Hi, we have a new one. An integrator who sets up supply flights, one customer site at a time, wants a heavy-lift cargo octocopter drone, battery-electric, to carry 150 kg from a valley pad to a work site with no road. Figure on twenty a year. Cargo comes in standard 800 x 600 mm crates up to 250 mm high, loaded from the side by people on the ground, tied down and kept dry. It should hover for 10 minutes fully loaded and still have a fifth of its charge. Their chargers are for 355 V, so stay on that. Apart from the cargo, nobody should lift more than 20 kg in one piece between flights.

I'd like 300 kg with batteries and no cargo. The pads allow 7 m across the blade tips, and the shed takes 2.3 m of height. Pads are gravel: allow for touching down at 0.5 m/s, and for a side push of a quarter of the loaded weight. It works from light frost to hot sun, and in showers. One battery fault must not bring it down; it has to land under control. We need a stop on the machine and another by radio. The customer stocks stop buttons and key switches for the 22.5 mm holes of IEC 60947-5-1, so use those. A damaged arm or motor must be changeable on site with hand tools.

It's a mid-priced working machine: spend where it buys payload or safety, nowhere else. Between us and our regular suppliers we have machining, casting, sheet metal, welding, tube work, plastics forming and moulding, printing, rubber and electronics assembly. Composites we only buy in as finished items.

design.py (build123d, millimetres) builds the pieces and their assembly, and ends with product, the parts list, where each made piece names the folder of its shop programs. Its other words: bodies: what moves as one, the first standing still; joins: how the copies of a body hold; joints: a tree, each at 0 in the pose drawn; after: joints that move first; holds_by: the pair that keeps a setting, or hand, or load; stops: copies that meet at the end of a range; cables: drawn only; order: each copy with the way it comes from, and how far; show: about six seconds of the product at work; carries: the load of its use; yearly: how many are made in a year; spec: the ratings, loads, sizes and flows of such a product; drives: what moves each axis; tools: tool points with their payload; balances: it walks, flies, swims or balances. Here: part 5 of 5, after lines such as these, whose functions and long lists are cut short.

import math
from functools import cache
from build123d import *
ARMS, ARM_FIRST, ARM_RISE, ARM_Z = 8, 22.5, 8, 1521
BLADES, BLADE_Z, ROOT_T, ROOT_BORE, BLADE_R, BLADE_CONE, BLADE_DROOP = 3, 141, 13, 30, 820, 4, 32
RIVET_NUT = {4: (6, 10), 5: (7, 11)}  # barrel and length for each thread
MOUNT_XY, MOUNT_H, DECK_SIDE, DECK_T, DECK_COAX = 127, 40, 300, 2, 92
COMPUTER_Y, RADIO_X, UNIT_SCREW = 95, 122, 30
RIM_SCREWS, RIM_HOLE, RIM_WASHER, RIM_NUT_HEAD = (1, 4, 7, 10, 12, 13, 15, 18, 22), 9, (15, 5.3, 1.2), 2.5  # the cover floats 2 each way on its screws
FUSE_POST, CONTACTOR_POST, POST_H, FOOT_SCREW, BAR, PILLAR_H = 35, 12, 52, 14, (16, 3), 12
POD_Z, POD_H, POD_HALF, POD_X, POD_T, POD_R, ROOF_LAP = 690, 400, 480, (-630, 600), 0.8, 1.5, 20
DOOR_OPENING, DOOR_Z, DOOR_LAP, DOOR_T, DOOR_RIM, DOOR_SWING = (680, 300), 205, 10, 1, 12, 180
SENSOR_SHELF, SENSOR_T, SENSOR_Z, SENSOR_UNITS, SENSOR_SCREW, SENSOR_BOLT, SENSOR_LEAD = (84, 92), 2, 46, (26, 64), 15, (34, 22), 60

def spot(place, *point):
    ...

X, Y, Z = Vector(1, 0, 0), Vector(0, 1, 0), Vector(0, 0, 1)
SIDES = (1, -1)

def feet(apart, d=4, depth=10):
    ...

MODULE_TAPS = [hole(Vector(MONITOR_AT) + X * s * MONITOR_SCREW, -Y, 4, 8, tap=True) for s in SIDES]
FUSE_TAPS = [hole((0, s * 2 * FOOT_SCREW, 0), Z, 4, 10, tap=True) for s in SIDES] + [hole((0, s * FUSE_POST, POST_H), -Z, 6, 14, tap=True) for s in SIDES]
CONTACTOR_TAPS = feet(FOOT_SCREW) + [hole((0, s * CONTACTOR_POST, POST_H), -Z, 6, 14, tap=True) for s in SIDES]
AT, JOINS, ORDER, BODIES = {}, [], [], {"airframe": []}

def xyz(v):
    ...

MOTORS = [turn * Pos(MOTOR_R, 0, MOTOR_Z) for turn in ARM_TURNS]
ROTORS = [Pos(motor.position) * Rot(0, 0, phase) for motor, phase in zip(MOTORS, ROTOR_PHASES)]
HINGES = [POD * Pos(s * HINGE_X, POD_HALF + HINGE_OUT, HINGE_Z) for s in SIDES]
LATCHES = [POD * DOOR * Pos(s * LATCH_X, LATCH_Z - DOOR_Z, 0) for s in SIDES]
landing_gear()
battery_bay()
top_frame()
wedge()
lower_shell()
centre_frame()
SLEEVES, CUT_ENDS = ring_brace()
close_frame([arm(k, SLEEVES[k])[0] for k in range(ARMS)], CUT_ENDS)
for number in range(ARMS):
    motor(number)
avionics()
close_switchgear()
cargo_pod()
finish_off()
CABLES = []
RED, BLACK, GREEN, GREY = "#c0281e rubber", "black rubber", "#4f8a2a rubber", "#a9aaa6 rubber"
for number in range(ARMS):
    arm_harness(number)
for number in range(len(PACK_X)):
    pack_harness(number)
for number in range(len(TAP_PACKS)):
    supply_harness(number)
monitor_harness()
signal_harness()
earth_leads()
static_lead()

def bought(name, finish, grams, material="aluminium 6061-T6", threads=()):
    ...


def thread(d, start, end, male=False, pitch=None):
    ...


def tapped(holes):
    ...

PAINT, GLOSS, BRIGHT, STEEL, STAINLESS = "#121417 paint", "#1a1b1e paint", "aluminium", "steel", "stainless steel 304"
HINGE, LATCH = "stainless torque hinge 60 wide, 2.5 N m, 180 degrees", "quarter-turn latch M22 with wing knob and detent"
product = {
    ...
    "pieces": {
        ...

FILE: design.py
        "Whip aerial": bought("flexible whip aerial 868 MHz with M4 stud", BLACK, 15, "rubber", [thread(4, (0, 0, 0), (-7, 0, 0), True)]),
        "Rod aerial": bought("flexible rod aerial 433 MHz with M10 stud", BLACK, 60, "rubber", [thread(10, (0, 0, 0), (0, 0, -12), True)]),
        "Motor controller": bought("potted motor controller 450 V 100 A with two CAN ports and fan", "dark grey paint", 1500),
        "Flight computer": bought("flight computer 5 V 3 W with inertial and air-data sensors and three CAN ports", "orange paint", 90, threads=tapped(feet(UNIT_SCREW))),
        "Radio": bought("telemetry radio 5 V 4 W", "grey paint", 70, threads=tapped(feet(UNIT_SCREW))),
        "Satellite receiver": bought("satellite receiver with compass 5 V 1 W", "white plastic", 60, "ABS", [thread(6, (0, 0, 0), (0, 0, -10), True)]),
        "Rubber mount": bought("hollow silicone instrument mount 32 x 40, 0.8 N/mm each way, for 0.15 to 0.3 kg, M5 male and female", BLACK, 22, "silicone",
                               [thread(5, (0, 0, 0), (0, 0, -12), True), thread(5, Z * MOUNT_H, Z * (MOUNT_H - 10))]),
        "Camera": bought("landing camera 24 V 3 W", "black paint", 80, threads=tapped(feet(SENSOR_SCREW))),
        "Range sensor": bought("laser range sensor 24 V 2 W with CAN", "black paint", 50, threads=tapped(feet(SENSOR_SCREW))),
        "Battery module": bought("sealed lithium battery module 48S 178 V 17.5 Ah, 10 C, in aluminium case, with cell protection and thermistors", "#1b1c20 paint", 15600,
                                 threads=tapped(MODULE_TAPS)),
        "Battery monitor": bought("battery master 24 V 2 W with CAN, IP67", "light grey plastic", 60, "PC V0"),
        "Fuse": bought("fuse 160 A 500 V DC in holder", "white plastic", 160, "PBT-GF30 V0", tapped(FUSE_TAPS)),
        "Tap fuse": bought("fuse 10 x 38, 2 A 1000 V DC, in holder", "white plastic", 45, "PBT-GF30 V0", tapped(FUSE_TAPS[:2])),
        "Contactor": bought("sealed contactor 150 A 750 V DC, coil 24 V 4 W", "black plastic", 190, "PBT-GF30 V0", tapped(CONTACTOR_TAPS)),
        "Current sensor": bought("Hall current sensor 0 to 200 A, 5 V, 0.5 V and 20 mV/A", "blue plastic", 25, "PBT-GF30 V0"),
        "Precharge unit": bought("precharge relay 450 V with self-limiting 100 ohm PTC resistor, bleeder, isolated bus voltage sensor, insulation monitor and coil terminals, 24 V",
                                 "grey plastic", 140, "PBT-GF30 V0", tapped(feet(FOOT_SCREW))),
        "Converter": bought("isolated DC converter 450 V to 24 V 150 W, with start delay, potted, IP67", "grey paint", 350),
        "Buffer battery": bought("sealed buffer battery 24 V 3 Ah, IP67, with charger, protection, thermistor and two fused diode outputs", "blue plastic", 550, "PC-ABS V0"),
        "Stop receiver": bought("radio emergency stop receiver 24 V 2 W, two relays of 6 A in series that open on command, IP67", "yellow plastic", 250, "PC-ABS V0"),
        "Stop button": bought("emergency stop button 22 mm, four direct-opening contacts, 24 V 6 A, IP67", "red plastic", 60, "PA6-GF30",
                              [thread(22, (0, 0, 0), (0, 0, -14), True, 1.5)]),
        "Key switch": bought("key switch 22 mm, four poles, 24 V 10 A, IP67", "black plastic", 75, "PA6-GF30", [thread(22, (0, 0, 0), (0, 0, -14), True, 1.5)]),
        "Panel nut": bought("panel nut M22 x 1.5", "black plastic", 4, "PA6-GF30", [thread(22, (0, 0, 0), (0, 0, 8), pitch=1.5)]),
        "Board pillar": bought("hexagon pillar M3 x 12", "brass", 2, "brass C360", [thread(3, (0, 0, 0), Z * PILLAR_H)]),
        "Rivet nut": bought("rivet nut M5 with spacer head", BRIGHT, 1, "aluminium 5052-H32", [thread(5, Z * RIM_NUT_HEAD, -Z * RIVET_NUT[5][1])]),
        **{f"Flush rivet nut M{d}": bought(f"rivet nut M{d} with thin head, knurled", "zinc steel", d - 3, "mild steel S235",
                                           [thread(d, (0, 0, 0), -Z * length)])
           for d, (_, length) in RIVET_NUT.items()},
        "Eye nut": bought("eye nut DIN 582 M6", "stainless steel", 45, STAINLESS, [thread(6, (0, 0, 0), (0, 0, 8.5))]),
        "Hinge wall leaf": bought(HINGE, "black paint", 70, STAINLESS),
        "Hinge door leaf": bought(HINGE, "black paint", 60, STAINLESS),
        "Latch body": bought(LATCH, "black paint", 35, "zinc", [thread(22, (0, 0, DOOR_T), (0, 0, -12), True, 1.5)]),
        "Latch knob": bought(LATCH, "black paint", 35, "zinc", [thread(5, (0, 0, -15), (0, 0, -5))]),
        "Latch cam": bought("cam for quarter-turn latch, square 8", "zinc steel", 16, "mild steel S235"),
    },
    "bodies": BODIES,
    "joins": JOINS,
    "joints": [
        *[{"name": f"rotor {k + 1}", "type": "hinge", "on": "airframe", "moves": f"rotor {k + 1}", "at": xyz(spot(seat, 0, 0, BLADE_Z)),
           "axis": [0, 0, -SIDES[k % 2]]} for k, seat in enumerate(MOTORS)],
        {"name": "door", "type": "hinge", "on": "airframe", "moves": "door", "at": xyz(HINGES[0].position), "axis": [-1, 0, 0], "range": [0, DOOR_SWING],
         "after": {"latch 1": 90, "latch 2": 90}, "holds_by": ["Hinge wall leaf-1", "Hinge door leaf-1"]},
        *[{"name": f"latch {k + 1}", "type": "hinge", "on": "door", "moves": f"latch {k + 1}", "at": xyz(latch.position),
           "axis": [0, SIDES[k], 0], "range": [0, 90],
           "holds_by": [f"Latch body-{k + 1}", f"Latch knob-{k + 1}"]} for k, latch in enumerate(LATCHES)],
    ],
    "stops": [{"joint": "door", "at": 0, "between": ["Pod door-1", "Door seal-1"]},
              {"joint": "door", "at": DOOR_SWING, "between": ["Hinge door leaf-1", "Hinge wall leaf-1"]}],
    "drives": [{"joint": f"rotor {k + 1}", "by": [f"Stator-{k + 1}", f"Magnet ring-{k + 1}"], "rated": 75, "peak": 112, "speed": 12600} for k in range(ARMS)],
    "tools": [{"on": "Pod deck-1", "at": [0, 0, POD_Z + POD_H / 2], "payload_kg": 150}],
    "carries": [{"on": ["Pod deck-1"], "newtons": 1500}],
    "balances": True,

    # Rails
    #   355 V, 403 when full: four packs of two modules. At 510 kg, with cables and payload, each gives 65 A in hover and 150 A at peak.
    #     Leads of 25 mm2 go to a contactor in each pole; the plus one has a 160 A fuse and a current sensor before it, and a precharge relay across it.
    #     Each pack feeds a clockwise and an anticlockwise rotor by 10 mm2 silicone pairs (75 A peak): 3 and 6, 1 and 4, 5 and 8, 2 and 7.
    #     A rotor takes 53 N m for 625 N in hover, and 94 N m for 1100 N at 2100 rpm.
    #     With one pack lost, the loaded aircraft holds height and heading on at most 970 N and 82 N m a rotor and 124 A a pack, and lands.
    #     Neither pole touches the frame. Each precharge unit watches the insulation from both poles of its pack to the trays' studs, where the frame is bonded.
    #   24 V: two channels that share no cable or plug. Each has a 150 W converter, on pack 4 or 2 behind a 2 A fuse; 4.4 A in all, which either gives alone.
    #     The buffer battery backs each channel through a fuse and a diode, and feeds it until the packs are on. The key lies behind both sources,
    #     so that it switches off the boards and every contactor; it is trapped while on. The packs are closed by radio, from afar.
    #     No rail is common: each pack's coils and each branch of the hub draw on both channels by their own fuses and diodes, with their capacitor behind these.
    #   5 V: two channels on the hub board, each from its own branch and 3 A regulator; 1.6 A each, for a flight computer, its receiver and a radio.
    #     The interlock board makes its own, from the hub's third branch.
    # Loads and inputs
    #   Motor n: three 10 mm2 phase leads from controller n through the arm (80 A peak). Hall sensors and thermistor: sensor cable and tip plug to controller n. No brake.
    #   Controller n, with its own fan: flight buses A and B from the hub board's plug "rotor n". Both flight computers are on both, and neither bus leaves the hull.
    #   Hull fans: plugs "fan 1" and "fan 2", each fused on the hub's third branch. They pass 0.11 m3/s, which the controllers' 2.3 kW warms by 17 K.
    #   Coils: plug "pack n" of the interlock board, by way of the precharge unit's terminals; the same cable brings current, bus voltage and insulation alarm.
    #     The processor closes the minus contactor, then the precharge relay, which does not latch and times out in under 2 s. It closes the plus contactor
    #     only when the bus has reached 95 % of the pack's voltage, and else opens the pack again.
    #     Each contactor's relay holds itself, so the packs stay on if the processor resets or loses its supply. It can open a pack only under 6 A, on the ground.
    #   Key, stop button and radio stops: each channel passes two contacts in series in each, so that one welded contact defeats none and one broken lead drops nothing.
    #     Each channel has its own receiver, and the interlock board reads both channels, which are tried before each flight.
    #   Cell voltages and thermistors: a chain through the modules to the monitor, which has the fused plug "monitor". Plug "link" goes to the hub board's "bay".
    #   Camera and range sensor: the fused plug "sensors". They, the monitor and the interlock board share a third bus, which flies nothing.
    #   Receivers: to their flight computers. Whips and rod aerial: coax to the radios.
    "cables": CABLES,
    "order": ORDER,
    "show": [
        {"move": {"latch 1": 90, "latch 2": 90}, "seconds": 0.4},
        {"move": {"door": DOOR_SWING}, "seconds": 0.8},
        {"move": {"door": 0}, "seconds": 0.8},
        {"move": {"latch 1": 0, "latch 2": 0}, "seconds": 0.4},
        {"move": {f"rotor {k + 1}": 1440 for k in range(ARMS)}, "seconds": 4, "steady": True},
    ],
    # The power is that of a hover with full load, as drawn, and the load one rotor's peak thrust.
    "spec": {"grams": 300000, "volts": 355, "watts": 92000, "loads": [{"on": "Hub cap-1", "newtons": 1100, "way": [0, 0, 1]}]},
}
